**Kick-off: walking toy robot**

Our toy range has no battery toy that walks on legs, and the shops ask for one for children of five and up. We need a stocky space robot in red and white with silver details. The child fits cells and moves a switch; it then walks forward, swings its arms, lights its face and chest, and makes sounds until switched off. There is no remote control.

**Volume and cost**
- 100,000 a year.
- Works cost below €4.50, without cells and packaging.
- We assemble it on our own line with hand presses and screwdrivers. Sub-assemblies must be testable before the toy is closed.

**Size and supply**
- At most 170 mm wide, 120 mm deep and 235 mm high while walking.
- At most 350 g with cells.
- 3 V from two AA cells (IEC LR6, up to 14.5 x 50.5 mm).

**Use**
- Dry, level indoor floors. It must stay upright and cover at least 15 mm/s.
- At least three hours of walking on one set of alkaline cells.
- The head turns by hand at least 25 degrees each way.
- A child will hold a leg while it runs and force the arms round. Neither may break it or overheat the motor.

**Safety**
- Any part that a child can grip, feet included, withstands a 70 N push or pull.
- Moving joints must not trap fingers.
- The cells are reached only with a tool, and the fastener stays with the cover.

Report any target that the design can't reach; don't trade it away silently.

# The design

**What the brief turns into**

I plan for 316 g with cells, so the weight is 3.1 N. A biped that lifts one foot must keep its centre of mass over the other. A foot pushed by 70 N also has a long lever to the hip, and that load turns out harder than walking.

**How it walks**

| Option | Result | Verdict |
|---|---|---|
| One motor per leg | A second motor (17 g), a second gear train, and a means to keep the legs half a turn apart | Loses on cost |
| One crank per leg, guided 25.7 mm higher | A 5 mm throw tilts the leg by asin(5/25.7) = 11 degrees; a sole 78 mm long digs in 6 to 9 mm at heel or toe | Loses on staying upright |
| Two parallel cranks per leg, one motor | The soles stay level | Chosen |

The crankshafts lie 25.7 mm apart, and the legs are half a turn out of phase. Each turn gives two steps of 10 mm.

The legs stand 50 mm apart, so a foot's inner edge is 13 mm from the middle and can't support the toy alone. Three bars on each sole reach 8.5 mm past the middle. The bars of the two feet circle round each other 10 mm apart. Their section is 6.2 x 4.3 mm, so they could touch only below √(6.2² + 4.3²) = 7.5 mm. A throw under 3.7 mm would make them strike.

**Motor and gears**

Lifting the toy takes 3.1 N x 5 mm = 15.5 mN m. A size 130 motor gives 0.76 mN m at 6,400 rpm and 0.25 A. Three stages of 10:33 and one of 8:24 make 108:1. At 66% efficiency the cranks get 0.76 x 108 x 0.66 = 54 mN m at 59 rpm. The surplus covers friction and lets the motor run near its best efficiency, which the cells need.

The last pinion sits between two 24-tooth gears and keeps both crankshafts in step. This stage also holds the legs upright when the cranks stand at dead centre. A push of 40 N on the foot then puts 40 x (94.5 + 25.7)/25.7 x 5/9.6 = 97 N on one tooth. So this stage has module 0.8 and 5 mm wide teeth, while the others have module 0.5 and 1.8 to 2.6 mm.

**A held leg, a forced arm**

With the motor stalled the toy draws about 0.8 A, and the resettable fuse trips only by 1 A. The fuse guards against shorts, not against a held leg. So the third wheel drives its pinion through eight sloped dogs under a 6.7 N spring. They slip near 100 mN m at the cranks, an estimate. At a 5 mm throw that is 20 N, against 42 N with the motor stalled. Placed before the last stage, the clutch carries only a third of the crank torque.

A ring on each leg link rocks a forked lever by up to 15 degrees each way, so the arms need no drive of their own. A 20 N spring presses the arm on the lever's hub, and the arm slips when forced.

**Hips and fingers**

The waist's side wall hangs whole over the hip as a skirt. The leg's top stays at least 3 mm above the waist's lower edge, so it never leaves the waist. The openings for the legs face down. Below the skirt's edge the leg's sloping shoulder still rises and falls by 10 mm, so the gap there closes from about 13 to 3 mm each turn.

On its inner side the leg stays narrow down to 60.5 mm above the sole, and only then flares out to the shin. A flare 16 mm higher would close on the pelvis from about 9 to 3 mm each turn and pinch a finger. Here the gap goes from about 20 to 12.7 mm, which stays wider than a child's finger. Above the flare the thigh only slides past the pelvis. The leg link reaches down into the flare and backs the narrow part.

**Cells, leads and head**

Cells in the feet would lower the centre of mass, but their leads would flex at the hip 3,500 times an hour. They go upright in the back, in a bay 30.2 x 55.5 mm. Two hooks and one screw hold the door. The screw's 2.3 mm thread can't fall through the door's 2 mm hole.

The speaker sits in the back of the helmet, since the bay fills the torso's back. Eleven leads join the parts, and none enters a limb. Four pass through the neck, so a stop limits the head to 30 degrees each way; a rubber ring holds it where it is set. The board has four sockets, no two alike, so drive, head and chest lamp are wired and tested separately.

**Pieces and processes**

At this volume moulds pay for themselves on nearly every piece. Colours are separate mouldings, so only the silver pieces are sprayed.

| Pieces | Material | Process and what it asks |
|---|---|---|
| Torso, battery door, head, arms, legs, feet, soles | Red ABS | Injection moulding; walls near 1.6 mm, drafted, parted so that bearings open into half-bores |
| Trim, caps, hoses | White or black ABS | Injection moulding; cemented on pegs or plugs, trapped, or screwed |
| Claws, studs, wrist bosses | ABS | Injection moulding, then silver spray |
| Visor, chest lens | Tinted PC | Injection moulding; gates under the trim or on a flange |
| Gearbox | Black ABS | Injection moulding; bores cored from one side |
| Gears, clutch parts, cranks, shoulder levers | Acetal | Injection moulding; no gate on a running face |
| Leg links | PA6-GF30 | Injection moulding; ribs along both edges |
| Sole pads | TPE | Injection moulding; a flange traps them |
| Crankshafts | C45 steel, 4 mm hexagon | Sawn from bar, tumbled, zinc plated |
| Contacts | DC01 steel | Stamped, nickel plated; tabs folded after fitting |
| Springs | Spring steel | Coiled |
| Board | FR4 | Etched and soldered |

The hexagon bar keys the gear and both cranks without machining, and a hand press fits the cranks. All four cranks are alike, as are both levers and both links.

Bought parts are the motor and its capacitor, speaker, switch, lamps, cells, dowels, connectors, leads, the board's components, neck ring, lead sleeve and screws. Bearings are greased plastic on steel pins or in moulded holes; a dry floor needs no seals.

**Assembly and service**

1. Load pins, gears, clutch and motor into the gearbox tray and screw on the cover.
2. Press on the cranks, then screw on the finished legs.
3. Fit contacts, switch and board in the torso's rear half, then the drive, levers and head.
4. Plug in the chest lamp and close the torso with three screws from behind.
5. Add arms, shoulder caps, cells and door.

The torso opens by the same three screws, and the cranks can be drawn off their bars.

**Check against the brief**

| Target | Verdict |
|---|---|
| 170 x 120 x 235 mm | Met: 153 wide, at most 106 deep with arms swinging, about 210 high at the top of the stride |
| 350 g | Met by estimate: 316 g; to be weighed |
| 3 V, two LR6 | Met: two cells of 14.5 mm take 29 of the bay's 30.2 mm; in length 55.5 - 50.5 - 1.2 for the contacts leaves 3.8 mm for the spring |
| 15 mm/s | 59 rpm x 20 mm = 20 mm/s without slip; to be tested |
| Stays upright | Bars reach 8.5 mm past the middle; to be tested |
| Three hours | 0.36 A from an assumed 1.5 Ah gives four hours; to be tested |
| Head 25 degrees | Met: 30 each way |
| Lights and sounds until switched off | Lamps, speaker and switch are drawn; the board's circuit isn't in the model yet, and must be designed and tested |
| Held leg, forced arm | Clutch and slipping hub; to be tested |
| 70 N on grippable parts | **Missed at the foot**: about 40 N by estimate with the cranks at dead centre. Friction keeps the clutch from slipping first. Other parts to be tested |
| Fingers | **Missed beside the hip and between the feet**: the skirt covers the crank, but the gap between its lower edge and the leg's shoulder closes from about 13 to 3 mm each turn, which can pinch a fingertip. So can the gaps before and behind each thigh: the waist's opening reaches 17 mm from the middle and the thigh about 11 mm, so a 5 mm throw closes them from 17 - 11 + 5 = 11 mm to 17 - 11 - 5 = 1 mm. The gap between shin and pelvis stays at least 12.7 mm wide. The gaps between the feet's bars close from 33.3 - 10 - 6.2 = 17 mm to 10 - 7.5 = 2.5 mm, corner to corner, and are to be tested with a finger probe once changed |
| Cell cover | Met: tool needed, screw captive |
| Own line, tests before closing | Tests: met, by separate plugs. Line: partly met; cement, soldering and one hot-staked joint come on top of presses and screwdrivers. Question to the buyer: can the line add these, or shall the joined pieces be bought in at extra cost? The crown and hip caps go on only after the screws, so the line needs cement either way |
| €4.50 | Not costed; pieces, bought parts and line time must be priced before release. One motor, shared pieces, sawn shafts and little paint serve it |

The foot's strength and the gaps round the leg and between the feet's bars are the main weak spots. Reaching 70 N needs a stronger last gear stage, and the cranks need checking with it. So does a sideways push: unless skirt or pelvis takes a share, 70 N at the sole puts 70 x 120.2/25.7 = 327 N along a crank, which only its press fit holds on the bar. The gaps beside, before and behind each thigh must be closed by a soft cover that follows the leg, as a stiff one would only shift the gap; its room at the skirt and its drag on the motor are still to be checked. The feet's bars need edges that yield to a finger, or a layout whose gaps stay wider than one, without losing their reach. The model that follows has none of these changes yet, and the toy can't be released without them.

design.py (build123d, millimetres) builds the pieces and their assembly, and ends with product, the parts list, where each made piece names the folder of its shop programs. Its other words: bodies: what moves as one, the first standing still; joins: how the copies of a body hold; joints: a tree, each at 0 in the pose drawn; holds_by: the pair that keeps a setting, or hand, or load; stops: copies that meet at the end of a range; loops: pins that close a linkage; couples: gears, screws, belts and cables; cables: drawn only; order: each copy with the way it comes from, and how far; show: about six seconds of the product at work; along: threaded on before the wire is fixed; yearly: how many are made in a year; spec: the ratings, loads, sizes and flows of such a product; drives: what moves each axis; tools: tool points with their payload; balances: it walks, flies, swims or balances. Part 1 of 3:

FILE: design.py
"""Walking toy robot: one motor, two parallel crankshafts, legs with inward bars, swinging arms, light and sound.
x is the robot's left, y its back, z up. Handed pieces are drawn for the left side and mirrored."""

from bisect import bisect
from functools import cache
from itertools import accumulate
from math import acos, atan2, copysign, cos, degrees, hypot, pi, radians, sin, tan

from build123d import *


def paired(*half):
    """The corners of one half of an outline, then their mirror images."""
    return [*half, *((-u, *rest) for u, *rest in reversed(half) if u)]


def step(point, distance, angle):
    """The place that lies a distance from a point, at an angle from the first axis."""
    return point[0] + distance * cos(radians(angle)), point[1] + distance * sin(radians(angle))


# Mouldings
WALL = 1.6
DRAFT, CORE_DRAFT = 1.5, 0.6
BOND = 0.03  # cement line under trim
PEG_D, PEG_PLAY, PEG_LENGTH = 2.4, 0.1, 2.6
FRONT, REAR = 1, -1  # along the normal of Plane.XZ

# Screw joints for 2.3 mm tapping screws
SCREW_D, SCREW_LENGTH, SMALL_D, SHORT_SCREW = 2.3, 8, 2, 6
PILOT_D, SMALL_PILOT_D, CLEAR_D = 1.8, 1.6, 2.5
BOSS_D, TUBE_D, WELL_D = 5, 7.4, 4.8
SPIGOT_D, SPIGOT_RISE, WELL_FLOOR = 4, 0.8, 1.5
SCREW_SEAT = SPIGOT_RISE + WELL_FLOOR
WASHER_D = 7

CRANK_POSE, NECK_POSE = 37, -14
LEFT, RIGHT = 1, -1
HANDS = (LEFT, RIGHT)
PIN_ANGLE = {LEFT: 270 + CRANK_POSE, RIGHT: 90 + CRANK_POSE}

# Gear train, in (y, z)
FINE, COARSE = (0.5, 20, 0.04), (0.8, 25, 0.08)  # module, pressure angle and thinning of a tooth; the last stage is coarse, as it holds the legs upright at dead centre
SHIFT, MESH_PLAY = 0.3, 0.05
PINION_TEETH, WHEEL_TEETH, DRIVE_TEETH, OUTPUT_TEETH = 10, 33, 8, 24
STAGE_GAP = FINE[0] * (PINION_TEETH + WHEEL_TEETH) / 2 + MESH_PLAY
OUTPUT_GAP = COARSE[0] * (DRIVE_TEETH + OUTPUT_TEETH) / 2 + MESH_PLAY
LOWER_CRANK = (0, 98.5)
CLUTCH = step(LOWER_CRANK, OUTPUT_GAP, 90)
UPPER_CRANK = step(CLUTCH, OUTPUT_GAP, 90)
CRANKS = (LOWER_CRANK, UPPER_CRANK)
SECOND_GEAR = step(CLUTCH, STAGE_GAP, 163)
FIRST_GEAR = step(SECOND_GEAR, STAGE_GAP, 109)
MOTOR = step(FIRST_GEAR, STAGE_GAP, 77)
FACE, CLUTCH_FACE, OUTPUT_FACE = 1.8, 2.6, 5
PINION_X, FIRST_X, SECOND_X, OUTPUT_X, CLUTCH_X = 13.1, 15.8, 13.4, 7.8, 3  # where each wheel begins
PIN_D, CLUTCH_PIN_D, PIN_PLAY, END_PLAY, HUB_D = 2, 2.5, 0.12, 0.15, 6.4
GATE_R, GATE_ROOM = 1.6, (4.4, 0.5)  # the compound gears' gate stubs run in a counterbore round each pin: across, deep
PINS = {"First": (FIRST_GEAR, PIN_D, 16, 20.3), "Second": (SECOND_GEAR, PIN_D, 20, 18), "Clutch": (CLUTCH, CLUTCH_PIN_D, 24, 17)}  # axis, across, length, and the x of its end in the tray
DOGS, DOG_HEIGHT, DOG_RING, DOG_FLANK, DOG_R, SLEEVE_D = 8, 0.8, (3, 4.3), 50, 4.6, 4.6  # the flank's angle is from the axis
DOG_X = CLUTCH_X + CLUTCH_FACE + DOG_HEIGHT
CLUTCH_SPRING = dict(wire=0.6, outer=6.6, active_coils=4, free_length=10, fitted_length=5.6)  # 6.7 N, and 7.9 N with the wheel lifted
COLLAR_D, COLLAR_LENGTH, SLEEVE_HEAD = 7.6, 2.2, (5.6, 0.7)  # the staked head: across, deep
CLUTCH_END_X = CLUTCH_X - CLUTCH_SPRING["fitted_length"] - COLLAR_LENGTH
SHAFT_FLATS, SHAFT_LENGTH, PRESS, SLIP = 4, 43.2, 0.09, 0.05  # hexagon bar: tight in the cranks, free to slide through the gear
CRANK_HUB_D, CRANK_HUB_BORE, GEAR_END_X, HUB_GAP = 7, 7.15, 14.2, 0.1  # the hubs of gear and cranks lie end to end, and run in the gearbox
CRANK_JOURNAL_D = 6.8  # a crank's hub swells when it is pressed on the hexagon, and must still run free
TIMING_R, TIMING_D = 6.8, 1.5
THROW, CRANK_X, CRANK_WEB, CRANK_PIN_D, CRANK_PIN_BORE = 5, 19.4, 3.4, 5, 5.2
CRANK_END_X, CRANK_R = 27.2, 4.6

# Size 130 motor
MOTOR_D, MOTOR_FLATS, MOTOR_LENGTH, MOTOR_OVERALL, MOTOR_X, MOTOR_SHAFT = 20.1, 15.1, 25, 38, 7.3, 10
MOTOR_NOSE, MOTOR_TAIL, MOTOR_BLOCK = (6.15, 1.7), (10, 2.3), (8.5, 1.4, 5)
TERMINAL_Y, TERMINAL_BACK, TERMINAL_TOP = 3, 23, 11

# Gearbox
BOX_WALL, BOX_SHOULDER, BOX_WIDE = 1.4, 15.7, 19.2
BOX_SPLIT = CLUTCH_X - DOG_HEIGHT - 0.4  # the clutch wheel has its whole lift in front of the cover
WHEEL_ROOM, OUTPUT_ROOM, PINION_ROOM, BEARING_D, SHOULDER_D = 9, 10.45, 3.8, 9.4, 11
BOX_SCREWS = [(9.2, 134.4), (-15.8, 100), (-24.6, 141.3)]
MOUNT, MOUNT_WEB = (-12.6, CLUTCH[1]), 1.6  # in (x, z): the screw that holds the box to the torso rear, and the web under its head

# Torso, in (x, z)
CHEST = dict(x0=-36.4, x1=36.4, low=105, belt=139, top=163.4, under=70, crown=2.7, shoulder=7, end=0.985)
CHEST_DEPTH, CHEST_FULLNESS = {FRONT: 30, REAR: 24}, {FRONT: 3, REAR: 3.5}
ARCH = paired((10, 125, 20), (20, 122.5, 25), (28, 117.2, 20), (33.4, 111.5), (39, 128), (39, 175))
WAIST_Z, WAIST_HALF, WAIST_CORNER, WAIST_DEPTH = 102, 32.6, 19, {FRONT: 25, REAR: 22.4}
HIP_HALF = 17.6
PELVIS = paired((7.6, 76), (16, 86.6), (HIP_HALF, 94.5), (HIP_HALF, 105), (19.2, 113), (23.6, 121.5), (20, 134))
PELVIS_DEPTH, CROTCH_Z, CROTCH_SLOPE = {FRONT: 26.2, REAR: 23}, 87.6, 28
BELLY = paired((7.6, 107), (16.2, 125), (12, 131))
BELLY_DEPTH = 28.4
COLLAR_Z = 164.6
COLLAR_PLAN = [(20.8, 0), (20.3, 10.5), (10.4, 21.5), (-10.4, 21.5), (-20.3, 10.5), (-20.8, 0), (-20.3, -10), (-10.4, -17.5), (10.4, -17.5), (20.3, -10)]
LEG_GAP = (18.8, 31.1, 17)  # inner x, outer x and half depth of the openings for the legs in the waist's floor; its side wall stays whole, as a skirt over the hip
MOUTH = 0.5  # lead-in of the half-bores
SHOULDER_Z, SHOULDER_X, JOURNAL_D, HUB_X = 143.5, 37.1, 11, 33.4
TORSO_SCREWS = [(23.2, 152, 10), (-23.2, 152, 10), (0, 81, 0)]  # x, z, and how far the rear half's tube reaches past the seam
LENS_Z = 147
LENS = [(0, 139.6, 14), (11.1, 142.4, 6.8), (11.1, 152, 4.4), (0, 152.8, 60), (-11.1, 152, 4.4), (-11.1, 142.4, 6.8)]
CHEST_LAMP_Y = 26
LENS_PEG_X, BEZEL_WIDTH, BEZEL_DEPTH, BEZEL_LEAN = 7.4, 3.3, 31.4, 9
BIB, BIB_PEG = paired((10, 127), (8, 139)), (4.5, 131.5)
PANEL = [(21.2, 133.7), (34.2, 121.8), (39, 121.8), (39, 153.2), (21.8, 148.4)]
PANEL_BACK, TRIM = 8, 1.2
PANEL_PEGS = [(25.5, 135), (26, 145)]
LAMP, LAMP_Y, LAMP_SIZE = (25.2, 158.4), 7, (6.2, 7.2, 16.4, 5)  # half width, half height, reach forward and back
LAMP_PEG = (25, 157.7)
BADGE, BADGE_PEG = paired((5.1, 108.2, 0.4), (4.5, 115.2, 0.8)), (0, 111.6)
BELT, BELT_PEGS = paired((14.4, 87.9, 0.4), (15.8, 97.2, 0.4)), [(8, 92.4), (-8, 92.4)]

# Battery bay for two IEC LR6 (AA) cells, switch and board
CELL_D, CELL_LENGTH, CELL_X, CELL_Y = 14.3, 50.3, 7.6, 21.3
BAY_HALF, BAY_Z, BAY_FLOOR, BAY_RIM = 15.1, (101, 156.5), 14, 29
HUMP = paired((8, 91.8, 3), (HIP_HALF, 98.4, 3), (HIP_HALF, 162.6, 3))
DOOR_THICK, DOOR_SCREW_Z, HOOK_X, HOOK_WIDTH, LEDGE_Z = 1.5, 96.6, 8, 5, 158.5
CONTACT_THICK, CONTACT_WIDTH, CONTACT_HEIGHT, TAB_WIDTH, TAB_LENGTH, TAB_HOLE = 0.3, 12, 12, 3.4, 5.4, 1.5
END_CONTACT, BRIDGE_CONTACT = (0,), (-CELL_X, CELL_X)  # places of their pips; the tab lies under the first
PIP_D, PIP_HEIGHT, TAB_FOLD, TAB_HOLE_BACK = 2.4, 0.6, 1.4, 1.6
CELL_SPRING = dict(wire=0.4, outer=4.6, active_coils=3, free_length=8, fitted_length=4)
SWITCH_Z, SWITCH_Y, SWITCH_HOLES, SWITCH_TRAVEL, SWITCH_PITCH, SWITCH_FLANGE = 88, 15.8, 15, 3, 3, 0.4
SWITCH_CASE, KNOB, KNOB_HEIGHT = (10.8, 5.7, 5), 3, 10
BOARD, BOARD_CORNER, BOARD_Y, BOARD_Z = (37, 18, 1.2), 1, 5.6, 148.5
BOARD_HOLES, BOARD_HOLE_D = [(-9.7, -6.2), (9.7, -6.2)], 2.2
ZH = dict(pitch=1.5, ends=1.5, across=(-2.2, 1.3), height=4.5, plug=5.6)  # JST ZH, 1 A; sizes from the row of pins
PH = dict(pitch=2, ends=1.95, across=(-2.8, 1.7), height=6, plug=8)  # JST PH, 2 A
SOCKETS = {"Supply": (PH, 2, (15, -5), 90), "Motor": (ZH, 2, (-14.9, 6.6), 0), "Head": (ZH, 4, (11.1, 4.2), 90), "Lamp": (ZH, 3, (15.9, 4.9), 90)}  # series, ways, place and angle on the board; no two take the same plug
SOCKET_WALL, SOCKET_FLOOR, PLUG_KEY, PLUG_GRIP = 0.5, 1.4, 1, 0.04
LEAD_D, LEAD_Y = 0.9, 10
LAMP_D, LAMP_FLANGE, LAMP_LENGTH, LAMP_LEG = 3, 1, 5.2, (1.25, 4)

# Head, about its middle
HEAD_Z, NECK_TURN = 186, 30
HELMET = [(16.2, -24), (18.7, -20.6), (22, -13.5), (23.7, 0), (22.5, 9), (16.6, 18.1), (8.8, 21.1), (3, 21.7)]
CHIN_Z = -21
EAR_Z, EAR_X, EAR_CAP_D, EAR_CAP_SUNK = -2.2, 29.6, 12.6, 1
EAR = [(0, 17), (13.2, 17), (11.8, 24.3), (9.8, 27.3), (8.4, 27.7), (7.7, EAR_X - 0.1), (0, EAR_X + 0.5)]
VISOR = paired((3, -14.2, 1.5), (5.2, -12.2, 1.5), (18.6, -9, 12.4), (18.6, 9.5, 9.8), (0, 13, 45))
VISOR_BACK = 8
CROWN = paired((15.4, -30), (15.4, -14), (13.4, -9, 3), (14, 13, 4))
CROWN_THICK, CROWN_PEG_X = 1.7, 6.5
BOOM = [(1.9, [(12, -14.5, 20.4), (15.5, -13.1, 18.6), (18.5, -11, 16.4), (21, -8.4, 13.8)]),  # radius, then (x, z, reach forward): the arm, the microphone and the pivot
        (2.7, [(8.3, -15.4, 22.2), (13.4, -14.1, 20.6)]), (3, [(19.2, -9.6, 16.2), (23, -6.6, 13.6)])]
ANTENNA_Z, ANTENNA_X, ANTENNA_TOP, ANTENNA_STEPS = 10, 24.2, 21.4, 4
NECK_D, NECK_BORE, NECK_LENGTH, FLANGE_D, NECK_STOP = 13.2, 6.6, 3.4, 18, 2.4
RING_BORE, RING_CORD, RING_DROP = 11, 1.5, 1.2
SLEEVE, SLEEVE_DROP = (8, 2.2, 4), 3  # across, bore and length of the slit rubber that grips the leads in the neck
HEAD_SCREWS = [(12, -16.6), (-12, -16.6)]
SPEAKER_D, SPEAKER_Y, SPEAKER_Z, SPEAKER_TAG, VISOR_LAMP = 27, 13.5, 1.5, (2, -10.2, -3.2), (16, -4)

# Shoulder cap, about the shoulder axis, in (x, z)
CAP = dict(x0=31.5, x1=66.2, low=-20, belt=-1, top=18.6, under=45, crown=2.4, shoulder=2.2, end=0.992)
CAP_DEPTH, CAP_FULLNESS, CAP_X, CAP_RIM, CAP_TILT = 16.8, 2.8, 37.4, (52, -12.8), 8
CAP_SCREWS = [(47.5, 11.9), (59, 4.4)]
STUDS = [((47.8, 17.4), 0), ((62.2, 9.3), 55)]  # foot and lean
STUD_D, STUD_HEIGHT, STUD_FOOT = 9.6, 4.3, 2

# Arm, about the elbow: the forearm points to -y, and z is its upper side
ELBOW, FOREARM_DROP = (58.4, -13.5, 106), 43
ELBOW_R, ARM_KINK, ARM_DEPTH, ARM_BEVEL, ARM_TOP = 10.6, 11.5, 10.8, 5, 6
UPPER_ARM = [(2, -10.5, 9), (ARM_KINK, -12.2, 8.6), (24.5, -19.2, 5.4), (27, -19.2, 4.4), (30.6, -19.2, -0.2), (34.2, -19.2, -4.6), (40.3, -19.2, -4.6), (52, -19.2, -4.6)]  # y, inner x, outer x
WRIST_Y, WRIST_HALF, FOREARM_HALF, FOREARM_DEPTH = -20, 12.3, 13.2, 9.6
ELBOW_DISCS = [(-17, -1.6), (18, 1.6)]
ARM_SCREWS, ARM_JOINT_RISE = [(-7, 20.5), (0, -5.5)], 1.5
CLAW = paired((3.1, -41.4), (3.1, -46.3), (8.4, -46.3), (16.6, -28.3), (8.4, WRIST_Y - 0.15))
CLAW_DEPTH, FINGER_DEPTH, FINGER_HALF, CLAW_WALL = 7, 5.5, 3.1, 1.4
CLAW_PINS, CLAW_PIN_D, CLAW_PIN_HEAD = [(12, -28.6), (-12, -28.6), (5.9, -42), (-5.9, -42)], 2, 4.7
WRIST_D, WRIST_HEIGHT, DOME_D, WRIST_PEGS = 16.4, 6.6, 10, (-14.8, -25.2)
NECK_X, HUB_NECK_D, HUB_END_X, LEVER_X, LEVER_THICK, LEVER_LENGTH = 39.2, 7.2, 43.2, 27.3, 2.1, 26.5
HUB_SPRING = dict(wire=0.8, outer=9, active_coils=2, free_length=10, fitted_length=4.6)  # 20 N: the arm slips on its hub at 43 mN m
HUB_TIP_X = HUB_END_X + HUB_SPRING["fitted_length"]

# Leg, about the seam and the underside of the sole, in (y, z)
LEG_X, HIP_Z, DECK_Z = 25, 94.5, 17.5
LEG = [(14, 8), (17, 36, 10), (17, 55, 10), (13, 70, 10), (13, 86, 10), (10.3, 106.2, 11), (-9.6, 106.2, 11), (-13.6, 87), (-17.6, 78), (-21, 64.5), (-22.5, 44.5), (-18, 37), (-18, 8)]
LEG_OUT, LEG_IN, THIGH_IN, THIGH_Z, FLARE_Z, LEG_BEVEL = 12, 11.7, 6.3, 76.5, (51.4, 60.5), 2.4  # the shin flares out so low that a finger always has room under the pelvis
HOOD_HALF, HOOD_Z = 5.4, (92, 87)  # the leg's top is a hood round the crank, which never leaves the waist; its shoulder slopes out between these heights
SKIRT_SLOT = (8.2, 92.4)  # outer x and floor of the slot behind the hip boss in which the waist's side wall runs
LEG_SCREWS = [(0, 79), (0, 59), (-1, 29)]
LINK_THICK, LINK_WIDTH, LINK_BOSS_D, LINK_BOSS_X, LINK_RIB, LINK_RIB_X, LINK_SEAT_D = 4, 11, 10.2, 4.6, 1.7, 5.6, 6.4
KNEE_HALF, STRIP_HALF, ROLL_HALF, TAB_HALF = 5.7, (2.4, 4.8), 6.6, 2
KNEE_TABS = [(-19.3, 71.25, 75.9), (-21.75, 54.5, 85.7)]  # middle and direction of the wall there
ROLL_TAB = (-18, 27, 90)
ROLL_CENTRE, ROLL_R, ROLL_RIBS = (-8.5, 19.5), 20, 5
HIP_CAP, HIP_CAP_D, HIP_BOSS_D, HIP_X = (0, 91.6), 14.6, 15.4, 13.2
KNEE_CAP, KNEE_CAP_D, KNEE_SPOUT = (-3, 47.6), 21, (7.4, 12.6, -93)  # the spout over the calf hose: width, reach and direction
SHIN_PADS, SHIN_PAD_Y, SHIN_PAD_RISE = [(20.5, 33), (33.6, 46.5)], (-10, 6), 1.6
HOSE_R, HOSE_PITCH = 3.4, 2.9
HOSES = {"thigh": ((-4.5, 70.6), 82, 8), "calf": ((-4, 27.6), 90, 5)}  # middle, direction, ribs
FOOT_SCREWS = [(4.6, -9.5), (4.6, 6.5)]

# Foot, in (x, y)
FOOT = (-11.9, 19.6, -42, 32)
HEEL = [(12, 15), (27.2, 15, 1), (27.2, 30, 1), (12, 30)]
TOE_CAP = [(-12.2, -44, 1), (24.4, -44, 7), (27, 10, 20), (27, 33.5, 3), (-12.2, 33.5, 2)]
SOLE_Z, SOLE_TOP, FOOT_Z, TOE_Z, TOE_START, SEAM = 0.5, 2, 9.5, 14.2, -28, 0.3
BARS, BAR_WIDTH, BAR_HEIGHT, BAR_TIP = (-40.3, -7, 26.4), 6.2, 4.3, -33.6
BAR_RIB = (-9.8, 19, 2.4, 6)  # from and to x, width and top of the rib that carries each bar across the sole
SOLE_SCREWS, PADS, PAD_SIZE, PAD_FLANGE = [(6, -21), (6, 19)], [(8, -31), (10, 3)], (18, 9), 1


# Features

def outline(corners, inset=0.0):
    """A closed wire through corners (u, v) or (u, v, radius), its sides moved in by inset."""
    points = [Vector(c[0], c[1]) for c in corners]
    hand = copysign(1, sum(a.cross(b).Z for a, b in zip(points, points[1:] + points[:1])))
    turns = []
    for k, (point, corner) in enumerate(zip(points, corners)):
        into, out = (point - points[k - 1]).normalized(), (points[(k + 1) % len(points)] - point).normalized()
        turn = atan2(into.cross(out).Z, into.dot(out))
        inward = Vector(-into.Y - out.Y, into.X + out.X).normalized() * hand
        point += inward * (inset / cos(turn / 2))
        if len(corner) < 3 or not corner[2]:
            turns.append((point, None, point))
            continue
        convex = copysign(1, turn * hand)
        radius = max(corner[2] - inset * convex, 0.2)
        reach = radius * tan(abs(turn) / 2)
        turns.append((point - into * reach, point + inward * convex * radius * (1 / cos(turn / 2) - 1), point + out * reach))
    edges = []
    for (start, middle, end), (following, _, _) in zip(turns, turns[1:] + turns[:1]):
        if middle is not None:
            edges.append(Edge.make_three_point_arc(start, middle, end))
        if (following - end).length > 1e-6:
            edges.append(Edge.make_line(end, following))
    return Wire(edges)


def oblong(u0, u1, v0, v1, radius=0):
    return [(u0, v0, radius), (u1, v0, radius), (u1, v1, radius), (u0, v1, radius)]


def hexagon(flats):
    return [step((0, 0), flats / 2 / cos(radians(30)), 60 * k) for k in range(6)]


def around(*circles):
    """The corners of a band drawn tight round circles (u, v, radius), given anticlockwise."""
    ways = [atan2(b[1] - a[1], b[0] - a[0]) - acos((a[2] - b[2]) / hypot(b[0] - a[0], b[1] - a[1])) for a, b in zip(circles, circles[1:] + circles[:1])]
    turns = [(ways[k] - ways[k - 1]) % (2 * pi) for k in range(len(circles))]
    return [(*step(c, c[2] / cos(turn / 2), degrees(way - turn / 2)), c[2]) for c, way, turn in zip(circles, ways, turns)]


def stepped(plane, corners, *levels):
    """A solid through an outline at levels (height, inset) over a plane."""
    return Solid.make_loft([plane * outline(corners, inset).moved(Location((0, 0, height))) for height, inset in levels], ruled=True)


def pad(plane, corners, start, end, grow=0.0, draft=DRAFT, bevel=0.0, edge=0.0, parting=None):
    """An outline extruded from start to end. It has its size at the parting (or the start) and narrows toward the end, where its edge may be bevelled or rounded."""
    way = copysign(1, end - start)
    level = lambda height, more=0: (height, way * (height - (start if parting is None else parting)) * tan(radians(draft)) - grow + more)
    solid = stepped(plane, corners, level(start), *([level(end - way * bevel)] if bevel else []), level(end, bevel))
    return solid.fillet(edge, solid.faces().sort_by(Axis(plane.origin, plane.z_dir * way))[-1].edges()) if edge else solid


def two_way(plane, corners, depth, draft=1.0):
    """An outline extruded to both sides of its plane, which is the parting."""
    return stepped(plane, corners, (-depth, depth * tan(radians(draft))), (0, 0), (depth, depth * tan(radians(draft))))


def sketch(plane, corners, height=0.0):
    return Face(plane.offset(height) * outline(corners))


def half_section(profile):
    """A sketch through corners (radius, height), to be revolved about z."""
    return sketch(Plane.XZ, profile)


def spun(plane, profile, arc=360):
    """A profile (radius, height) revolved about the plane's normal, from its x axis on."""
    return plane * Solid.revolve(half_section(profile), arc, Axis.Z)


def post(plane, d, start, end, draft=CORE_DRAFT, lead=0.0):
    """A round post or hole, d across at the start and narrowing by the draft; lead flares its start, or chamfers it if negative."""
    way, radius = copysign(1, end - start), d / 2
    mouth = [(radius + lead, start), (radius, start + way * abs(lead))] if lead else [(radius, start)]
    return spun(plane, [(0, start), *mouth, (radius - abs(end - start) * tan(radians(draft)), end), (0, end)])


def at(plane, point, height=0.0, angle=0.0, flip=False):
    """The plane moved to a point of its own, turned about its normal, and perhaps turned over."""
    return Plane(plane.location * Location((point[0], point[1], height), (0, 0, angle)) * Location((0, 0, 0), (180 * flip, 0, 0)))


def beyond(point, normal):
    """All that lies past a point in the direction of a normal."""
    plane = Plane(point, z_dir=normal)
    return Solid.make_box(400, 400, 200, at(plane, (-200, -200)))


def cut(*tools):
    add(list(tools), mode=Mode.SUBTRACT)


def keep(tool):
    add(tool, mode=Mode.INTERSECT)


def mirrored(part):
    with BuildPart() as other:
        add(part)
        mirror(about=Plane.YZ, mode=Mode.REPLACE)
    return other.part


def bulge(z, x0, x1, depth, fullness, side, past):
    """Half a superellipse across x, leaning in from the parting by the draft."""
    middle, half, lean = (x0 + x1) / 2, (x1 - x0) / 2, tan(radians(DRAFT))
    point = lambda x, out: Vector(x, -side * out, z - out * lean)
    turns = [k * pi / 400 for k in range(401)]
    rises = [0, *(depth * sin(t) ** (2 / fullness) for t in turns[1:-1]), 0]
    fine = [point(middle + (half - lean * rise) * copysign(abs(cos(t)) ** (2 / fullness), cos(t)), rise) for t, rise in zip(turns, rises)]
    run = [0, *accumulate((b - a).length for a, b in zip(fine, fine[1:]))]
    spots = [(bisect(run, run[-1] * k / 14) - 1, run[-1] * k / 14) for k in range(1, 14)]
    points = [fine[0], *(fine[i] + (fine[i + 1] - fine[i]) * ((s - run[i]) / (run[i + 1] - run[i])) for i, s in spots), fine[-1]]
    ways = [Vector(-lean, -side * way, -lean * way).normalized() * (run[-1] / 14) for way in (1, -1)]
    back = [fine[-1], *([point(x0 - past * lean, -past), point(x1 + past * lean, -past)] if past else []), fine[0]]
    return Wire([Edge.make_spline(points, ways, parameters=list(range(15)), scale=False), *(Edge.make_line(a, b) for a, b in zip(back, back[1:]))])


def barrel(depth, fullness, side, grow, x0, x1, low, belt, top, under, crown, shoulder, end):
    """Half an upright barrel with a domed top, lofted through its sections; one that is grown or shrunk runs past the parting."""
    def row(z):
        t = (z - belt) / (top - belt + grow) if z > belt else (belt - z) / under
        full = lambda power: (1 - t ** power) ** (1 / power)
        return z, ((x1 - x0) / 2 + grow) * full(shoulder if z > belt else 3), (depth + grow) * full(crown if z > belt else 3)
    last = belt + end * (top - belt + grow)
    fine = [row(low + (last - low) * sin(k * pi / 1200)) for k in range(601)]
    run = [0, *accumulate(hypot(b[0] - a[0], b[2] - a[2]) for a, b in zip(fine, fine[1:]))]
    rows = [fine[min(bisect(run, run[-1] * k / 15 - 1e-9), 600)] for k in range(16)]
    return Solid.make_loft([bulge(z, (x0 + x1) / 2 - half, (x0 + x1) / 2 + half, deep, fullness, side, 1 if grow else 0) for z, half, deep in rows])


# A screw joint stands on a plane whose normal points to the screw's head.

def boss(plane, length):
    return post(plane, BOSS_D, 0, -length, -CORE_DRAFT)


def tube(plane, length):
    return post(plane, TUBE_D, 0, length, -CORE_DRAFT)


def spigot(plane, root=0.5):
    return post(plane, SPIGOT_D, SPIGOT_RISE, -root, -CORE_DRAFT, -0.2)


def pilot(plane, depth, top=SPIGOT_RISE, d=PILOT_D):
    return post(plane, d + 0.04, top, -depth, CORE_DRAFT, 0.2)


def well(plane, length, root=0.0):
    recess, flare = SPIGOT_D / 2 + 0.08, tan(radians(CORE_DRAFT))
    return spun(plane, [(0, -root), (recess + 0.03 + root * flare, -root), (recess, SPIGOT_RISE), (CLEAR_D / 2, SPIGOT_RISE), (CLEAR_D / 2 + 0.02, SCREW_SEAT),
                        (WELL_D / 2, SCREW_SEAT), (WELL_D / 2 + (length - SCREW_SEAT) * flare, length), (0, length)])


def peg(plane, tip, root):
    return post(plane, PEG_D - 0.06, tip, root, -CORE_DRAFT, -0.3)


def peg_hole(plane, inside, outside):
    return post(plane, PEG_D + PEG_PLAY / 2, inside, outside, -CORE_DRAFT)


# Torso

def chest(side, grow=0.0):
    return barrel(CHEST_DEPTH[side], CHEST_FULLNESS[side], side, grow, **CHEST)


def collar(grow):
    return stepped(Plane.XY, [(x, -y) for x, y in COLLAR_PLAN], (152, -2.6 - grow), (COLLAR_Z + 1, 0.2 - grow))


def crotch(side, grow):
    slope = Vector(0, -side * cos(radians(CROTCH_SLOPE)), -sin(radians(CROTCH_SLOPE)))
    return beyond(Vector(0, -PELVIS_DEPTH[side], CROTCH_Z) + slope * grow, slope)


def torso_body(side, grow=0.0):
    """The outside of a torso half, or with a negative grow the room in it."""
    start, deep, lean = -side * bool(grow), WAIST_DEPTH[side], tan(radians(DRAFT))
    plan = Plane.XY if side == REAR else Plane((0, 0, 0), x_dir=(-1, 0, 0), z_dir=(0, 0, 1))
    waist = paired((WAIST_HALF + 5 * lean, -5), (WAIST_HALF - WAIST_CORNER * lean, WAIST_CORNER, 6), (23, deep - 0.6, 12), (0, deep, 200))
    with BuildPart() as body:
        add(chest(side, grow) & pad(Plane.XZ, ARCH, -side * 2, side * 35, grow, parting=0))
        add(pad(plan, waist, WAIST_Z - 1, 134, grow, draft=0) - beyond((0, 0, WAIST_Z - grow), (0, -side * lean, -1)))
        pelvis = pad(Plane.XZ, PELVIS, start, side * (PELVIS_DEPTH[side] + grow), grow, bevel=0.6, parting=0)
        if side == FRONT:
            add(pelvis - crotch(side, grow))
            add(stepped(Plane.XZ, BELLY, (PELVIS_DEPTH[side] - 0.3 + grow, -3.4 - grow / 2), (BELLY_DEPTH + grow, -grow / 2)))
        else:
            add(pelvis)
            add(pad(Plane.XZ, HUMP, -12, -BAY_RIM - grow, grow, parting=0))
        add(collar(grow) - beyond((0, 0, COLLAR_Z + grow), (0, -side * lean, 1)))
        cut(beyond((0, -start, 0), (0, side, 0)))
    return body.part


def torso_joints():
    return [at(Plane.XZ, (x, z), reach, flip=True) for x, z, reach in TORSO_SCREWS]


def torso_pads(side):
    """Thick places in the wall for the neck's flange, the shoulder hubs and the gearbox, and a tie under the lowest screw."""
    seats = [oblong(-FLANGE_D / 2, FLANGE_D / 2, COLLAR_Z - NECK_LENGTH, 170), *(oblong(hand * (HUB_X + 0.1), hand * 40, SHOULDER_Z - 7.5, SHOULDER_Z + 7.5) for hand in (1, -1))]
    ribs = [oblong(hand * (LEG_GAP[0] - WALL), hand * (LEG_GAP[0] + 0.2), WAIST_Z + 1, WAIST_Z + 3.2) for hand in (1, -1)]
    tie = oblong(-2, 2, PELVIS[0][1], TORSO_SCREWS[2][1])
    return [pad(Plane.XZ, seat, -side * 2, side * 30, draft=-CORE_DRAFT, parting=0) for seat in (*seats, *ribs, tie)]


def torso_bearings(side):
    """Half-bores for the neck, the shoulder hubs and the gearbox, each with a flared mouth, and the openings for the legs."""
    across = lambda z, hand: Plane((0, 0, z), x_dir=(0, 0, side * hand), z_dir=(hand, 0, 0))
    mouth = lambda *sides: pad(Plane.XZ, oblong(*sides), -side * 0.2, side * 1.4, MOUTH, 30, parting=0)
    rim, root = JOURNAL_D / 2 + 2.5, HUB_X + 2
    neck = NECK_D / 2 + 0.2
    cut(post(Plane.XY.offset(COLLAR_Z), 2 * neck, -NECK_LENGTH - 1, 1, 0), mouth(-neck, neck, COLLAR_Z - NECK_LENGTH - 1, COLLAR_Z + 1))
    for hand in (1, -1):
        add(spun(across(SHOULDER_Z, hand), [(0, root), (rim, root), (rim, SHOULDER_X - 0.05), (0, SHOULDER_X + 0.1)], arc=180))
        for z, d, x0, x1 in ((SHOULDER_Z, JOURNAL_D + 0.3, 30, 40), (LOWER_CRANK[1], BEARING_D + 0.15, 12, 20)):
            cut(post(across(z, hand), d, x0, x1, 0), mouth(hand * x0, hand * x1, z - d / 2, z + d / 2))
        cut(pad(Plane.XZ, oblong(hand * LEG_GAP[0], hand * LEG_GAP[1], 95, 114), -side, side * LEG_GAP[2], draft=1, bevel=0.6, parting=0))


def mount_joint():
    return at(Plane.XZ, MOUNT, -MOUNT_WEB / 2)


def make_torso_front():
    joints, lamp = torso_joints(), at(Plane.XZ, (0, LENS_Z))
    stop = MOTOR_D / 2 + BOX_WALL + 0.3 - MOTOR[0]
    with BuildPart() as shell:
        add(torso_body(FRONT))
        cut(torso_body(FRONT, -WALL).cut(*torso_pads(FRONT), *(boss(joint, 30) for joint in joints), post(lamp, 5.6, CHEST_LAMP_Y, 32, -1),
                                         pad(Plane.XZ, oblong(-8.6, -7.4, MOTOR[1] - 5, MOTOR[1] + 5), stop, 32, draft=-1)))  # lamp socket and gearbox rib
        torso_bearings(FRONT)
        add([spigot(joint) for joint in joints])
        cut(*(pilot(joint, 10) for joint in joints), post(lamp, LAMP_D + 0.05, CHEST_LAMP_Y, 33, -CORE_DRAFT))
        pegs = [(LENS_PEG_X, LENS_Z), *PANEL_PEGS, LAMP_PEG, BIB_PEG]
        cut(*(peg_hole(at(Plane.XZ, (hand * x, z)), 6, 33) for x, z in pegs for hand in (1, -1)))
        cut(*(peg_hole(at(Plane.XZ, place), 22, 33) for place in (BADGE_PEG, *BELT_PEGS)))
        cut(pad(Plane.XZ, oblong(-4.6, 4.6, 83, 84.6, 0.6), 27, 20, draft=2) & crotch(FRONT, -0.7))  # slot in the crotch plate
    return shell.part


def make_torso_rear():
    joints, back = torso_joints(), at(Plane.XZ, (0, 0))
    bay = oblong(-BAY_HALF, BAY_HALF, *BAY_Z, 1)
    door_boss = at(Plane.XZ, (0, DOOR_SCREW_Z), -BAY_RIM, flip=True)
    switch = [at(Plane.XZ, (hand * SWITCH_HOLES / 2, SWITCH_Z), -SWITCH_Y) for hand in (1, -1)]
    board = [at(Plane.XZ, (x, BOARD_Z + z), -BOARD_Y) for x, z in BOARD_HOLES]
    with BuildPart() as shell:
        add(torso_body(REAR))
        cut(torso_body(REAR, -WALL).cut(*torso_pads(REAR), *(tube(joint, 40) for joint in joints), pad(back, bay, 1.5 - BAY_FLOOR, -35, 1.5, -CORE_DRAFT),
                                        pad(door_boss, oblong(-2.2, 2.2, -6, 6), -8.5, 1, draft=-CORE_DRAFT), *(post(place, 4.4, 0, -10, -CORE_DRAFT) for place in switch + board), boss(mount_joint(), 12.5),
                                        pad(back, oblong(-NECK_STOP / 2, NECK_STOP / 2, COLLAR_Z - NECK_LENGTH - 2, COLLAR_Z + 1), -NECK_D / 2 - 0.6, -28, draft=-CORE_DRAFT)))  # the last is the neck's stop
        add([tube(joint, reach) for joint, (_, _, reach) in zip(joints, TORSO_SCREWS) if reach])
        torso_bearings(REAR)
        # Battery bay, with a rib between the cells; the ribs that hold the contacts also keep a reversed cell off the pip
        ribs = [pad(back, oblong(x - 2.6, x + 2.6, z - 1.52, z + 1.52), 1 - BAY_FLOOR, -BAY_FLOOR - CONTACT_HEIGHT, draft=CORE_DRAFT)
                for x, z in ((0, BAY_Z[1]), *((hand * BAY_HALF, end) for hand in (1, -1) for end in BAY_Z))]
        cut(pad(back, bay, -BAY_FLOOR, -35, draft=-CORE_DRAFT).cut(*ribs, pad(back, oblong(-0.7, 0.7, BAY_Z[0] + 8, BAY_Z[1] - 8), 1 - BAY_FLOOR, -BAY_FLOOR - 3.5)))
        slot = lambda x0, x1, z0: pad(back, oblong(x0 - 0.1, x1 + 0.1, z0, z0 + CONTACT_THICK + 0.1), -BAY_FLOOR, -BAY_FLOOR - CONTACT_HEIGHT - 0.5, draft=-CORE_DRAFT)
        cut(slot(-CELL_X - CONTACT_WIDTH / 2, CELL_X + CONTACT_WIDTH / 2, BAY_Z[0]))
        for x in (CELL_X, -CELL_X):
            cut(slot(x - CONTACT_WIDTH / 2, x + CONTACT_WIDTH / 2, BAY_Z[1] - CONTACT_THICK - 0.1))
        for x, z in ((CELL_X, BAY_Z[1] - 1.2), (-CELL_X, BAY_Z[1] - 1.2), (-CELL_X, BAY_Z[0])):  # slits for their tabs
            cut(pad(back, oblong(x - 2, x + 2, z, z + 1.2), 2 - BAY_FLOOR, -BAY_FLOOR, draft=-CORE_DRAFT, parting=-BAY_FLOOR))
        # Ledge over the door's hooks, and the windows that they pass through
        add(pad(back, oblong(-14, 14, LEDGE_Z, 161.6, 1), -BAY_RIM + 0.4, -BAY_RIM - DOOR_THICK, draft=3))
        for x in (HOOK_X, -HOOK_X):
            cut(pad(back, oblong(x - HOOK_WIDTH / 2, x + HOOK_WIDTH / 2, BAY_Z[1] - 1, LEDGE_Z - 0.15), 1.8 - BAY_RIM, -BAY_RIM - 1, 0.15, -1))
            cut(pad(back, oblong(x - HOOK_WIDTH / 2, x + HOOK_WIDTH / 2, LEDGE_Z - 0.5, LEDGE_Z + 1.4), -BAY_RIM, 1.75 - BAY_RIM, 0.1, -1))
        cut(*(well(joint, 40) for joint in joints), pilot(door_boss, 7, 0), pilot(mount_joint(), 10.5, 0), *(pilot(place, depth, 0, SMALL_PILOT_D) for places, depth in ((switch, 6.2), (board, 7.4)) for place in places))
        cut(pad(back, oblong(-3.3, 3.3, SWITCH_Z - 1.8, SWITCH_Z + 1.8, 0.4), -20, -25, draft=-2))
    return shell.part


def make_battery_door():
    back = at(Plane.XZ, (0, 0))
    with BuildPart() as door:
        add(pad(back, [(x, min(z, LEDGE_Z + 0.6), r) for x, z, r in HUMP], -BAY_RIM, -BAY_RIM - DOOR_THICK, bevel=0.5, parting=0))
        for hand in (1, -1):
            add(pad(back, oblong(hand * HOOK_X - 2.4, hand * HOOK_X + 2.4, BAY_Z[1] + 0.3, LEDGE_Z + 1.2), -BAY_RIM, 1.4 - BAY_RIM, draft=3, bevel=0.4))
            add(pad(back, oblong(hand * (BAY_HALF - 1.2), hand * BAY_HALF, BAY_Z[0] + 6, BAY_Z[1] - 6), -BAY_RIM, 1.5 - BAY_RIM, draft=3))
            add(pad(back, oblong(hand * CELL_X - 0.5, hand * CELL_X + 0.5, BAY_Z[0] + 10, BAY_Z[1] - 10), -BAY_RIM, 0.25 - BAY_RIM, draft=3))
        cut(post(at(back, (0, DOOR_SCREW_Z)), SCREW_D - 0.3, -BAY_RIM, -BAY_RIM - DOOR_THICK, -1))  # the screw taps through once; backed out, it lifts the door and stays in it
        cut(*(pad(back, oblong(-7, 7, z, z + 1.2, 0.5), -BAY_RIM - DOOR_THICK, 0.4 - BAY_RIM - DOOR_THICK, draft=10) for z in (104, 107, 110)))  # thumb grip
    return door.part


def bezel_face(lift):
    lean = radians(BEZEL_LEAN)
    return beyond((0, -BEZEL_DEPTH - lift, LENS_Z), (0, -cos(lean), sin(lean)))


def make_chest_bezel():
    with BuildPart() as bezel:
        ring = pad(Plane.XZ, LENS, 22, 36, BEZEL_WIDTH, 4, parting=28) - bezel_face(0)
        add(ring.fillet(0.8, ring.faces().sort_by(Axis.Y)[0].edges()))
        add(pad(Plane.XZ, BIB, 26, 34, draft=2, parting=29) & chest(FRONT, TRIM))
        cut(chest(FRONT, BOND), pad(Plane.XZ, LENS, 20, 37, draft=-1, parting=29))
        add([peg(at(Plane.XZ, (hand * BIB_PEG[0], BIB_PEG[1])), 27, 30.4) for hand in (1, -1)])
    return bezel.part


def make_chest_lens():
    with BuildPart() as lens:
        dome = pad(Plane.XZ, LENS, 24, 36, -0.15, 1, parting=29) - bezel_face(0.9)
        add(dome.fillet(1.2, dome.faces().sort_by(Axis.Y)[0].edges()))
        cut(chest(FRONT, BOND), post(at(Plane.XZ, (0, LENS_Z)), 4, 27, 30.6, 4))
        add([peg(at(Plane.XZ, (x, LENS_Z)), 26.8, 31) for x in (LENS_PEG_X, -LENS_PEG_X)])
    return lens.part


@cache
def make_left_chest_panel():
    with BuildPart() as panel:
        add(pad(Plane.XZ, PANEL, PANEL_BACK, 33, draft=1, parting=20) & chest(FRONT, TRIM))
        add([peg(at(Plane.XZ, place), 23, 33) & chest(FRONT, TRIM / 2) for place in PANEL_PEGS])
        cut(chest(FRONT, BOND).cut(*(peg(at(Plane.XZ, place), 23, 33) for place in PANEL_PEGS)))
    return panel.part


def make_right_chest_panel():
    return mirrored(make_left_chest_panel())


@cache
def make_left_collar_lamp():
    wide, high, forward, back = LAMP_SIZE
    section = lambda y, size: at(Plane.XZ, LAMP, LAMP_Y + y, 12) * Wire([Edge.make_ellipse(wide * size, high * size)])
    nose = lambda reach: Solid.make_loft([section(reach * sin(radians(a)), cos(radians(a)) - 0.04 * sin(radians(a))) for a in range(0, 81, 10)])
    stem = peg(at(Plane.XZ, LAMP_PEG), 13, 26)
    with BuildPart() as lamp:
        add([nose(forward), nose(-back)])
        cut(chest(FRONT, BOND) - stem, collar(0.1))
    return lamp.part


def make_right_collar_lamp():
    return mirrored(make_left_collar_lamp())


def make_belly_badge():
    with BuildPart() as badge:
        add(pad(Plane.XZ, BADGE, BELLY_DEPTH, BELLY_DEPTH + 1, draft=5, bevel=0.3))
        add(peg(at(Plane.XZ, BADGE_PEG), BELLY_DEPTH - PEG_LENGTH, BELLY_DEPTH + 0.5))
    return badge.part


def make_belt_plate():
    seat = PELVIS_DEPTH[FRONT]
    with BuildPart() as belt:
        add(pad(Plane.XZ, BELT, seat, seat + TRIM, draft=5, bevel=0.4))
        for place in BELT_PEGS:
            add(peg(at(Plane.XZ, place), seat - PEG_LENGTH, seat + 0.5))
            cut(post(at(Plane.XZ, place), 3.2, seat + TRIM, seat + TRIM - 0.5, 50))
    return belt.part


# Head

def helmet(grow=0.0, arc=360, side=FRONT):
    """The helmet's dome, grown or shrunk all round."""
    line = Edge.make_spline([Vector(r, 0, z) for r, z in HELMET])
    points = [line.position_at(k / 16) + line.tangent_at(k / 16).cross(Vector(0, 1, 0)) * -grow for k in range(17)]
    back = [points[-1], Vector(0, 0, points[-1].Z), Vector(0, 0, points[0].Z), points[0]]
    dome = Solid.revolve(Face(Wire([Edge.make_spline(points), *(Edge.make_line(a, b) for a, b in zip(back, back[1:]))])), arc, Axis.Z)
    return dome.rotate(Axis.Z, 90 * side + (90 if arc < 360 else 0))


def boom_length(radius, rows):
    """A length of the microphone boom: round on top and at its ends, with drafted sides that run into the cheek."""
    def section(x, z, out, size=1.0):
        half, lean = radius * size, tan(radians(DRAFT))
        out, slant = out - radius + half, copysign(lean * out, rows[0][0] - x + 0.1) if size < 1 else 0
        corners = [(-1, z - half - out * lean), (-1, z + half + out * lean), (-out, z + half, half * 0.9), (-out, z - half, half * 0.9)]
        return Plane((x - slant, 0, 0), x_dir=(-slant / out, 1, 0), z_dir=(1, slant / out, 0)) * outline(corners)
    if len(rows) > 2:
        return Solid.make_loft([section(*row) for row in rows])
    between = lambda t: (a + t * (b - a) for a, b in zip(*rows))
    return Solid.make_loft([section(*between(t), size) for t, size in ((0, 0.55), (0.2, 1), (0.8, 1), (1, 0.55))], ruled=True)


def helmet_half(side, posts):
    """What both halves share: the dome with its ear pods and neck, hollowed round the posts."""
    ear = lambda hand: Plane((0, 0, EAR_Z), x_dir=(0, 0, side * hand), z_dir=(hand, 0, 0))
    neck = Plane((0, 0, COLLAR_Z - HEAD_Z), x_dir=(-side, 0, 0), z_dir=(0, 0, 1))
    chin = lambda lift: beyond((0, 0, CHIN_Z + lift), (0, -side * tan(radians(1)), -1))
    r, groove, end = NECK_D / 2, -RING_DROP, -NECK_LENGTH - 0.2
    add(helmet(0, 180, side) - chin(0))
    add([spun(ear(hand), EAR, arc=180) for hand in (1, -1)])
    add(spun(neck, [(0, 1.5), (r, 1.5), (r, groove + 1.05), (RING_BORE / 2, groove + 1), (RING_BORE / 2, groove - 1), (r, groove - 1.05), (r, end),
                    (FLANGE_D / 2, end - 0.05), (FLANGE_D / 2, end - 1.5), (0, end - 1.7)], arc=180))
    add(pad(Plane.XZ, oblong(19, ANTENNA_X + 3.1, 5, ANTENNA_Z), 0, side * 4.5, draft=1))
    if side == FRONT:
        add([boom_length(*length) for length in BOOM])  # filled in to the cheek
    pod = [(0, 16), (11.7, 16), (10.3, 23.6), (8.6, 26), (0, 26.9)]
    room = (helmet(-WALL, side=side) - chin(WALL)).fuse(*(spun(at(ear(hand), (0, 0), angle=-90), pod) for hand in (1, -1)))
    ties = [pad(Plane.XZ, oblong(x - 2, x + 2, CHIN_Z, z), -side * 25, side * 25, draft=-CORE_DRAFT, parting=0) for x, z in HEAD_SCREWS]
    cut(room.cut(*posts, *ties), post(at(neck, (0, 0), angle=-90), NECK_BORE, -7, 3, 0), post(at(neck, (0, 0), -SLEEVE_DROP, -90), SLEEVE[0], -0.05, SLEEVE[2] + 0.05, 0))
    for hand in (1, -1):
        seat = [(0, 25), (1.55, 25), (1.55, EAR_X - EAR_CAP_SUNK - 0.08), (EAR_CAP_D / 2 + 0.1, EAR_X - EAR_CAP_SUNK), (EAR_CAP_D / 2 + 0.1, 31), (0, 31)]
        cut(spun(at(ear(hand), (0, 0), angle=-90), seat), post(at(neck, (hand * CROWN_PEG_X, 0), angle=-90), PEG_D + PEG_PLAY, 38, 46, 0))
    cut(pad(Plane.XZ, oblong(ANTENNA_X - 1.3, ANTENNA_X + 1.3, 6, ANTENNA_Z + 1), -side, side * 1.3, draft=1, parting=0))


def head_joints():
    return [at(Plane.XZ, place, flip=True) for place in HEAD_SCREWS]


def make_helmet_front():
    with BuildPart() as shell:
        helmet_half(FRONT, [boss(joint, 25) for joint in head_joints()])
        cut(pad(Plane.XZ, VISOR, 7, 28, draft=1, parting=18))
        add([spigot(joint) for joint in head_joints()])
        cut(*(pilot(joint, 12) for joint in head_joints()))
    return shell.part


def make_helmet_rear():
    speaker, r = at(Plane.XZ, (0, SPEAKER_Z), flip=True), SPEAKER_D / 2
    seat = spun(speaker, [(r + 0.15, SPEAKER_Y - 2), (r + 1.3, SPEAKER_Y - 2), (r + 1.5, 25), (r - 1.4, 25), (r - 1.2, SPEAKER_Y), (r + 0.08, SPEAKER_Y)])
    side = lambda reach: step(step((0, 0), NECK_STOP / 2, -NECK_TURN), reach, 90 - NECK_TURN)
    with BuildPart() as shell:
        helmet_half(REAR, [seat, *(tube(joint, 25) for joint in head_joints())])
        cut(*(well(joint, 25) for joint in head_joints()))
        grille = [(0, 0), *(step((0, 0), 4.2, 60 * k) for k in range(6)), *(step((0, 0), 8.4, 30 * k) for k in range(12))]
        cut(*(post(at(speaker, place), 1.6, 16, 26, -1) for place in grille))
        notch = pad(Plane.XY, paired(side(NECK_D / 2 - 1), side(12), (0, 14)), COLLAR_Z - HEAD_Z - 7, COLLAR_Z - HEAD_Z - NECK_LENGTH, draft=0)
        cut(notch - post(Plane.XY, NECK_D, -30, -20, 0))  # the flange's notch ends the turn
    return shell.part


def make_visor():
    socket = at(Plane.XZ, (0, VISOR_LAMP[1]))
    with BuildPart() as visor:
        add(pad(Plane.XZ, VISOR, VISOR_BACK, 28, -0.1, 1, parting=18) & helmet(0.2))
        add(pad(Plane.XZ, VISOR, VISOR_BACK, 28, 1.4, 1, parting=18) & helmet(-WALL - BOND))  # flange
        cut((helmet(-WALL - 1.3) & pad(Plane.XZ, oblong(-17.4, 17.4, -25, 25), 2, 28)) - post(socket, 5.4, VISOR_LAMP[0], 25, -1), post(socket, LAMP_D + 0.1, VISOR_LAMP[0], VISOR_LAMP[0] + 5))
    return visor.part


def make_crown():
    stems = [peg(at(Plane.XY, (x, 0)), 18.8, 30) for x in (CROWN_PEG_X, -CROWN_PEG_X)]
    with BuildPart() as crown:
        add(helmet(CROWN_THICK))
        add(helmet(CROWN_THICK + 0.9) & pad(Plane.XZ, VISOR, 8, 30, 1.7, 1, parting=18))  # brim
        keep(pad(Plane.XY, CROWN, 6, 28, draft=1, parting=15))
        cut(helmet(BOND).cut(*stems), pad(Plane.XZ, VISOR, 7, 31, draft=1, parting=18))
        cut(post(Plane.XY, 5, 20, HELMET[-1][1] + 0.3))  # clears the helmet's gate marks
    return crown.part


def make_antenna():
    rise, half = (ANTENNA_TOP - ANTENNA_Z - 2) / ANTENNA_STEPS, 3.2
    fin = [(1.4 - half, 0), (half, 0), (half, ANTENNA_TOP - ANTENNA_Z), (0.6 - half, ANTENNA_TOP - ANTENNA_Z), (-half - 0.2, 3.4)]
    stairs = [corner for k in range(ANTENNA_STEPS) for corner in ((-4.6 + k, 2 + k * rise), (-3.7 + k, 3 + k * rise))]
    with BuildPart() as antenna:
        add([pad(Plane.XZ, fin, 0, 4.6, draft=1), pad(Plane.XZ, fin, 0, -2, draft=1)])
        cut(pad(Plane.YZ, [*stairs, (-0.7, 14), (-8, 14), (-8, 2)], -5, 5, draft=0))
        cut(pad(Plane.XZ, oblong(-1.2, 1.7, 1.6, 6.5, 0.6), -2, 0.9, draft=2))  # cored from behind
        add(two_way(Plane.XZ, oblong(-1.25, 1.25, -3.5, 0.5), 1.25))
    return antenna.part


def make_ear_cap():
    r = EAR_CAP_D / 2
    with BuildPart() as cap:
        revolve(half_section([(0, -3), (1.2, -3), (1.48, -2.7), (1.52, 0), (r, 0), (r - 0.05, 0.9), (r - 0.8, 1.3), (0, 1.5)]), Axis.Z)
    return cap.part

# Arms

def shoulder_cap(side):
    """Half a cap: a dome with a rolled rim, flat toward the torso, with a floor round the upper arm."""
    lean, tilt = tan(radians(DRAFT)), radians(CAP_TILT)
    under = Vector(sin(tilt), -side * lean, -cos(tilt))
    def body(grow):
        dome = barrel(CAP_DEPTH, CAP_FULLNESS, side, grow, **CAP)
        return dome - beyond((CAP_X - grow, 0, 0), (-1, -side * lean, 0)) - beyond(Vector(CAP_RIM[0], 0, CAP_RIM[1]) + under * grow, under)
    rim = Location((CAP_RIM[0], 0, CAP_RIM[1]), (0, -CAP_TILT, 0))
    bead = Solid.make_loft([rim * bulge(z, CAP["x0"] - CAP_RIM[0] - out, CAP["x1"] - CAP_RIM[0] + out, CAP_DEPTH + out, CAP_FULLNESS, side, 0)
                            for z, out in ((-0.5, -0.6), (0.8, 0.65), (2.1, 1), (3.4, 0.55), (4.7, -0.8))])
    joints = cap_joints()
    add(body(0))
    add(bead - beyond((CAP_X + 0.3, 0, 0), (-1, -side * lean, 0)) - beyond(Vector(CAP_RIM[0], 0, CAP_RIM[1]) - under * 0.3, under))
    cut(body(-WALL).cut(*((boss if side == FRONT else tube)(joint, 20) for joint in joints)))
    opening = paired((12.6, 0), (12.3, 8.6), (6, 12.6)) if side == FRONT else paired((12.6, 0), (12.3, -4.6), (6, -8))
    cut(pad(at(Plane.XY, (51.5, 0)), [(x, -y if y else side) for x, y in opening], -20, -7.5, draft=0) - beyond((CAP_X + WALL + 0.02, 0, 0), (-1, -side * lean, 0)))
    cut(post(Plane((0, 0, 0), x_dir=(0, side, 0), z_dir=(1, 0, 0)), JOURNAL_D + 0.25, CAP_X - 1, CAP_X + 2.6, 0))
    for foot, lean_out in STUDS:
        seat = [(0, -2.25), (STUD_D / 2 + 0.9, -2.05), (STUD_D / 2 + 0.9, -0.95), (STUD_D / 2 + 0.1, -0.9), (STUD_D / 2 + 0.1, 3), (0, 3)]
        cut(spun(at(stud_plane(foot, lean_out), (0, 0), angle=90 * side), seat))
    if side == FRONT:
        add([spigot(joint) for joint in joints])
        cut(*(pilot(joint, 9.4) for joint in joints))
    else:
        cut(*(well(joint, 20) for joint in joints))


def cap_joints():
    return [at(Plane.XZ, place, flip=True) for place in CAP_SCREWS]


def stud_plane(foot, lean):
    return Plane(Location((foot[0], 0, foot[1]), (0, lean, 0)))


@cache
def make_left_cap_front():
    with BuildPart() as cap:
        shoulder_cap(FRONT)
    return cap.part


@cache
def make_left_cap_rear():
    with BuildPart() as cap:
        shoulder_cap(REAR)
    return cap.part


def make_right_cap_front():
    return mirrored(make_left_cap_front())


def make_right_cap_rear():
    return mirrored(make_left_cap_rear())


def make_shoulder_stud():
    r = STUD_D / 2
    with BuildPart() as stud:
        revolve(half_section([(0, -STUD_FOOT), (r + 0.8, -STUD_FOOT), (r + 0.78, -1), (r + 0.02, -1), (r, 0.3), (1.6, STUD_HEIGHT, 2.5), (0, STUD_HEIGHT)]), Axis.Z)
        revolve(half_section([(0, -STUD_FOOT), (r - 1.2, -STUD_FOOT), (r - 1.3, -0.2), (0.9, STUD_HEIGHT - 1.6), (0, STUD_HEIGHT - 1.6)]), Axis.Z, mode=Mode.SUBTRACT)
    return stud.part


ARM_PLACE = Location((ELBOW[0], ELBOW[1], ELBOW[2] - SHOULDER_Z), (FOREARM_DROP, 0, 0))
ARM_HUB = (ARM_PLACE.inverse() * Location((ELBOW[0], 0, 0))).position


def arm_middle(y):
    return max(y - ARM_KINK, 0) * ARM_HUB.Z / (ARM_HUB.Y - ARM_KINK)


def arm_parting(y):
    """The halves part along the arm's middle, but level across the hub's bore."""
    return ARM_HUB.Z if abs(y - ARM_HUB.Y) < 5 else arm_middle(y)


def arm_joints():
    return [at(Plane.XY, place, arm_parting(place[1]), flip=True) for place in ARM_SCREWS]


def arm_body(side, grow=0.0):
    """Upper arm, elbow and forearm on one side of the parting, or with a negative grow the room in them."""
    lean, past = tan(radians(DRAFT)), bool(grow)
    def section(y, x0, x1):
        deep = (ARM_DEPTH if y >= ARM_KINK else ARM_DEPTH - 3) + grow * 1.2
        x0, x1, bevel = x0 - grow * 1.05, x1 + grow * 1.05, ARM_BEVEL + grow * 0.6
        rim, flank = side * (arm_parting(y) - arm_middle(y)), deep - bevel
        across = [(x0 - past * lean, rim - past), (x0 + (flank - rim) * lean, flank), (x0 + bevel, deep), (x1 - bevel, deep), (x1 - (flank - rim) * lean, flank), (x1 + past * lean, rim - past)]
        return Wire.make_polygon([(x, y, arm_middle(y) + side * z) for x, z in across])
    hinge = lambda y: Plane((0, y, 0), x_dir=(0, side, 0), z_dir=(1, 0, 0))
    turned = lambda y, profile: spun(at(hinge(y), (0, 0), angle=-90), profile) if grow else spun(hinge(y), profile, arc=180)
    cheek, r = FOREARM_HALF + 0.8 + grow, ELBOW_R + grow
    forearm = [(-WRIST_HALF, WRIST_Y, 3.6), (WRIST_HALF, WRIST_Y, 3.6), (FOREARM_HALF, 0), (-FOREARM_HALF, 0)]
    with BuildPart() as body:
        add(Solid.make_loft([section(*row) for row in UPPER_ARM], ruled=True))
        add(pad(Plane.XY, forearm, -side * past, side * (FOREARM_DEPTH + grow), grow, edge=3.2 + grow, parting=0))
        add(turned(0, [(0, -cheek - 0.4), (r, -cheek, 2.6 + grow), (r, cheek, 2.6 + grow), (0, cheek + 0.4)]))
        for x, y in ELBOW_DISCS:
            way = copysign(1, x)
            disc = [(0, 10), (6.8, 10), (6.6, abs(x) - 1.2, 0.8), (4.6, abs(x) - 1), (4.3, abs(x) - 0.1), (0, abs(x))] if not grow else [(0, 10), (5.1, 10), (5, abs(x) - 2.7), (0, abs(x) - 2.4)]
            add(turned(y, [(radius, way * h, *rest) for radius, h, *rest in disc]))
        if side == FRONT:
            cut(post(at(Plane.XY, (0, WRIST_Y)), WRIST_D + 0.3 - 2 * grow, CLAW_DEPTH + grow, 15, -3))  # seat of the wrist boss
    return body.part


def arm_half(side):
    joints, up = arm_joints(), Vector(0, sin(radians(FOREARM_DROP)), cos(radians(FOREARM_DROP)))
    hub = Plane(ARM_HUB, x_dir=(0, 0, -side), z_dir=(1, 0, 0))
    clamp_x = HUB_END_X - ELBOW[0]
    saddle = pad(Plane.XY.offset(ARM_HUB.Z), oblong(-25, clamp_x, ARM_HUB.Y - 5.5, 55), -side * 12, side * 20, draft=-CORE_DRAFT, parting=0)  # the wall that the hub's spring presses on the lever
    add(arm_body(side))
    cut(arm_body(side, -WALL).cut(saddle, *((boss if side == FRONT else tube)(at(joint, (0, 0), side * 4), 24) for joint in joints)))
    cut(beyond(ARM_HUB + up * ARM_TOP, up), post(hub, HUB_NECK_D + 0.3, -21, clamp_x + 1, 0), post(hub, WASHER_D + 2.3, clamp_x + 1, 8, 0))
    cut(pad(Plane.XY, oblong(-5.1, 5.1, WRIST_Y - 1, WRIST_Y + 2.5), -side, side * 3.5, draft=1, parting=0))
    if side == FRONT:
        add([spigot(at(joint, (0, 0), ARM_JOINT_RISE), 3.5) for joint in joints])
        cut(*(pilot(at(joint, (0, 0), ARM_JOINT_RISE), 7) for joint in joints), peg_hole(at(Plane.XY, (0, WRIST_PEGS[0])), 4, 8))
        cut(pad(Plane.XY, oblong(-9.2, 9.2, -3.2, 3.4), ELBOW_R - 0.8, 13, draft=-3) - Solid.make_loft([Wire.make_polygon([(x, y, z) for x, z in ((-12, 0), (12, 0), (12, h), (-12, h))]) for y, h in ((-4, 9), (4, 10))]))  # notch between the cheeks
    else:
        cut(*(well(at(joint, (0, 0), ARM_JOINT_RISE), 20, 3.5) for joint in joints))


@cache
def make_left_arm_front():
    with BuildPart() as arm:
        arm_half(FRONT)
    return arm.part


@cache
def make_left_arm_rear():
    with BuildPart() as arm:
        arm_half(REAR)
    return arm.part


def make_right_arm_front():
    return mirrored(make_left_arm_front())


def make_right_arm_rear():
    return mirrored(make_left_arm_rear())


def claw_half(side):
    finger = lambda grow: pad(Plane.XY, oblong(-FINGER_HALF, FINGER_HALF, -50, WRIST_Y - WRIST_D / 2 - 0.4), side * (FINGER_DEPTH - grow), side * 9, grow, -1)
    stem = paired((5, WRIST_Y - 1), (5, WRIST_Y + WALL + 0.15), (7.2, WRIST_Y + WALL + 0.15), (7.2, WRIST_Y + WALL + 2))
    room = paired((0, -39.6), (9.6, -39.6), (14.2, -28.4), (7.8, WRIST_Y - 1.6))
    add(pad(Plane.XY, CLAW, 0, side * CLAW_DEPTH, draft=1, bevel=0.4) - finger(0))
    cut(*(pad(Plane.XY, oblong(hand * (FINGER_HALF - 0.7), hand * FINGER_HALF, -50, WRIST_Y - WRIST_D / 2 - 0.4), side * (FINGER_DEPTH - 0.45), side * 9, draft=-1) for hand in (1, -1)))  # grooves beside the middle finger
    add(pad(Plane.XY, stem, 0, side * 3.4, draft=1))
    posts = [post(at(Plane.XY, place), 5, -side, side * 8, -CORE_DRAFT) for place in CLAW_PINS]
    cut(pad(Plane.XY, room, 0, side * (CLAW_DEPTH - CLAW_WALL), draft=1).cut(finger(CLAW_WALL), *posts))
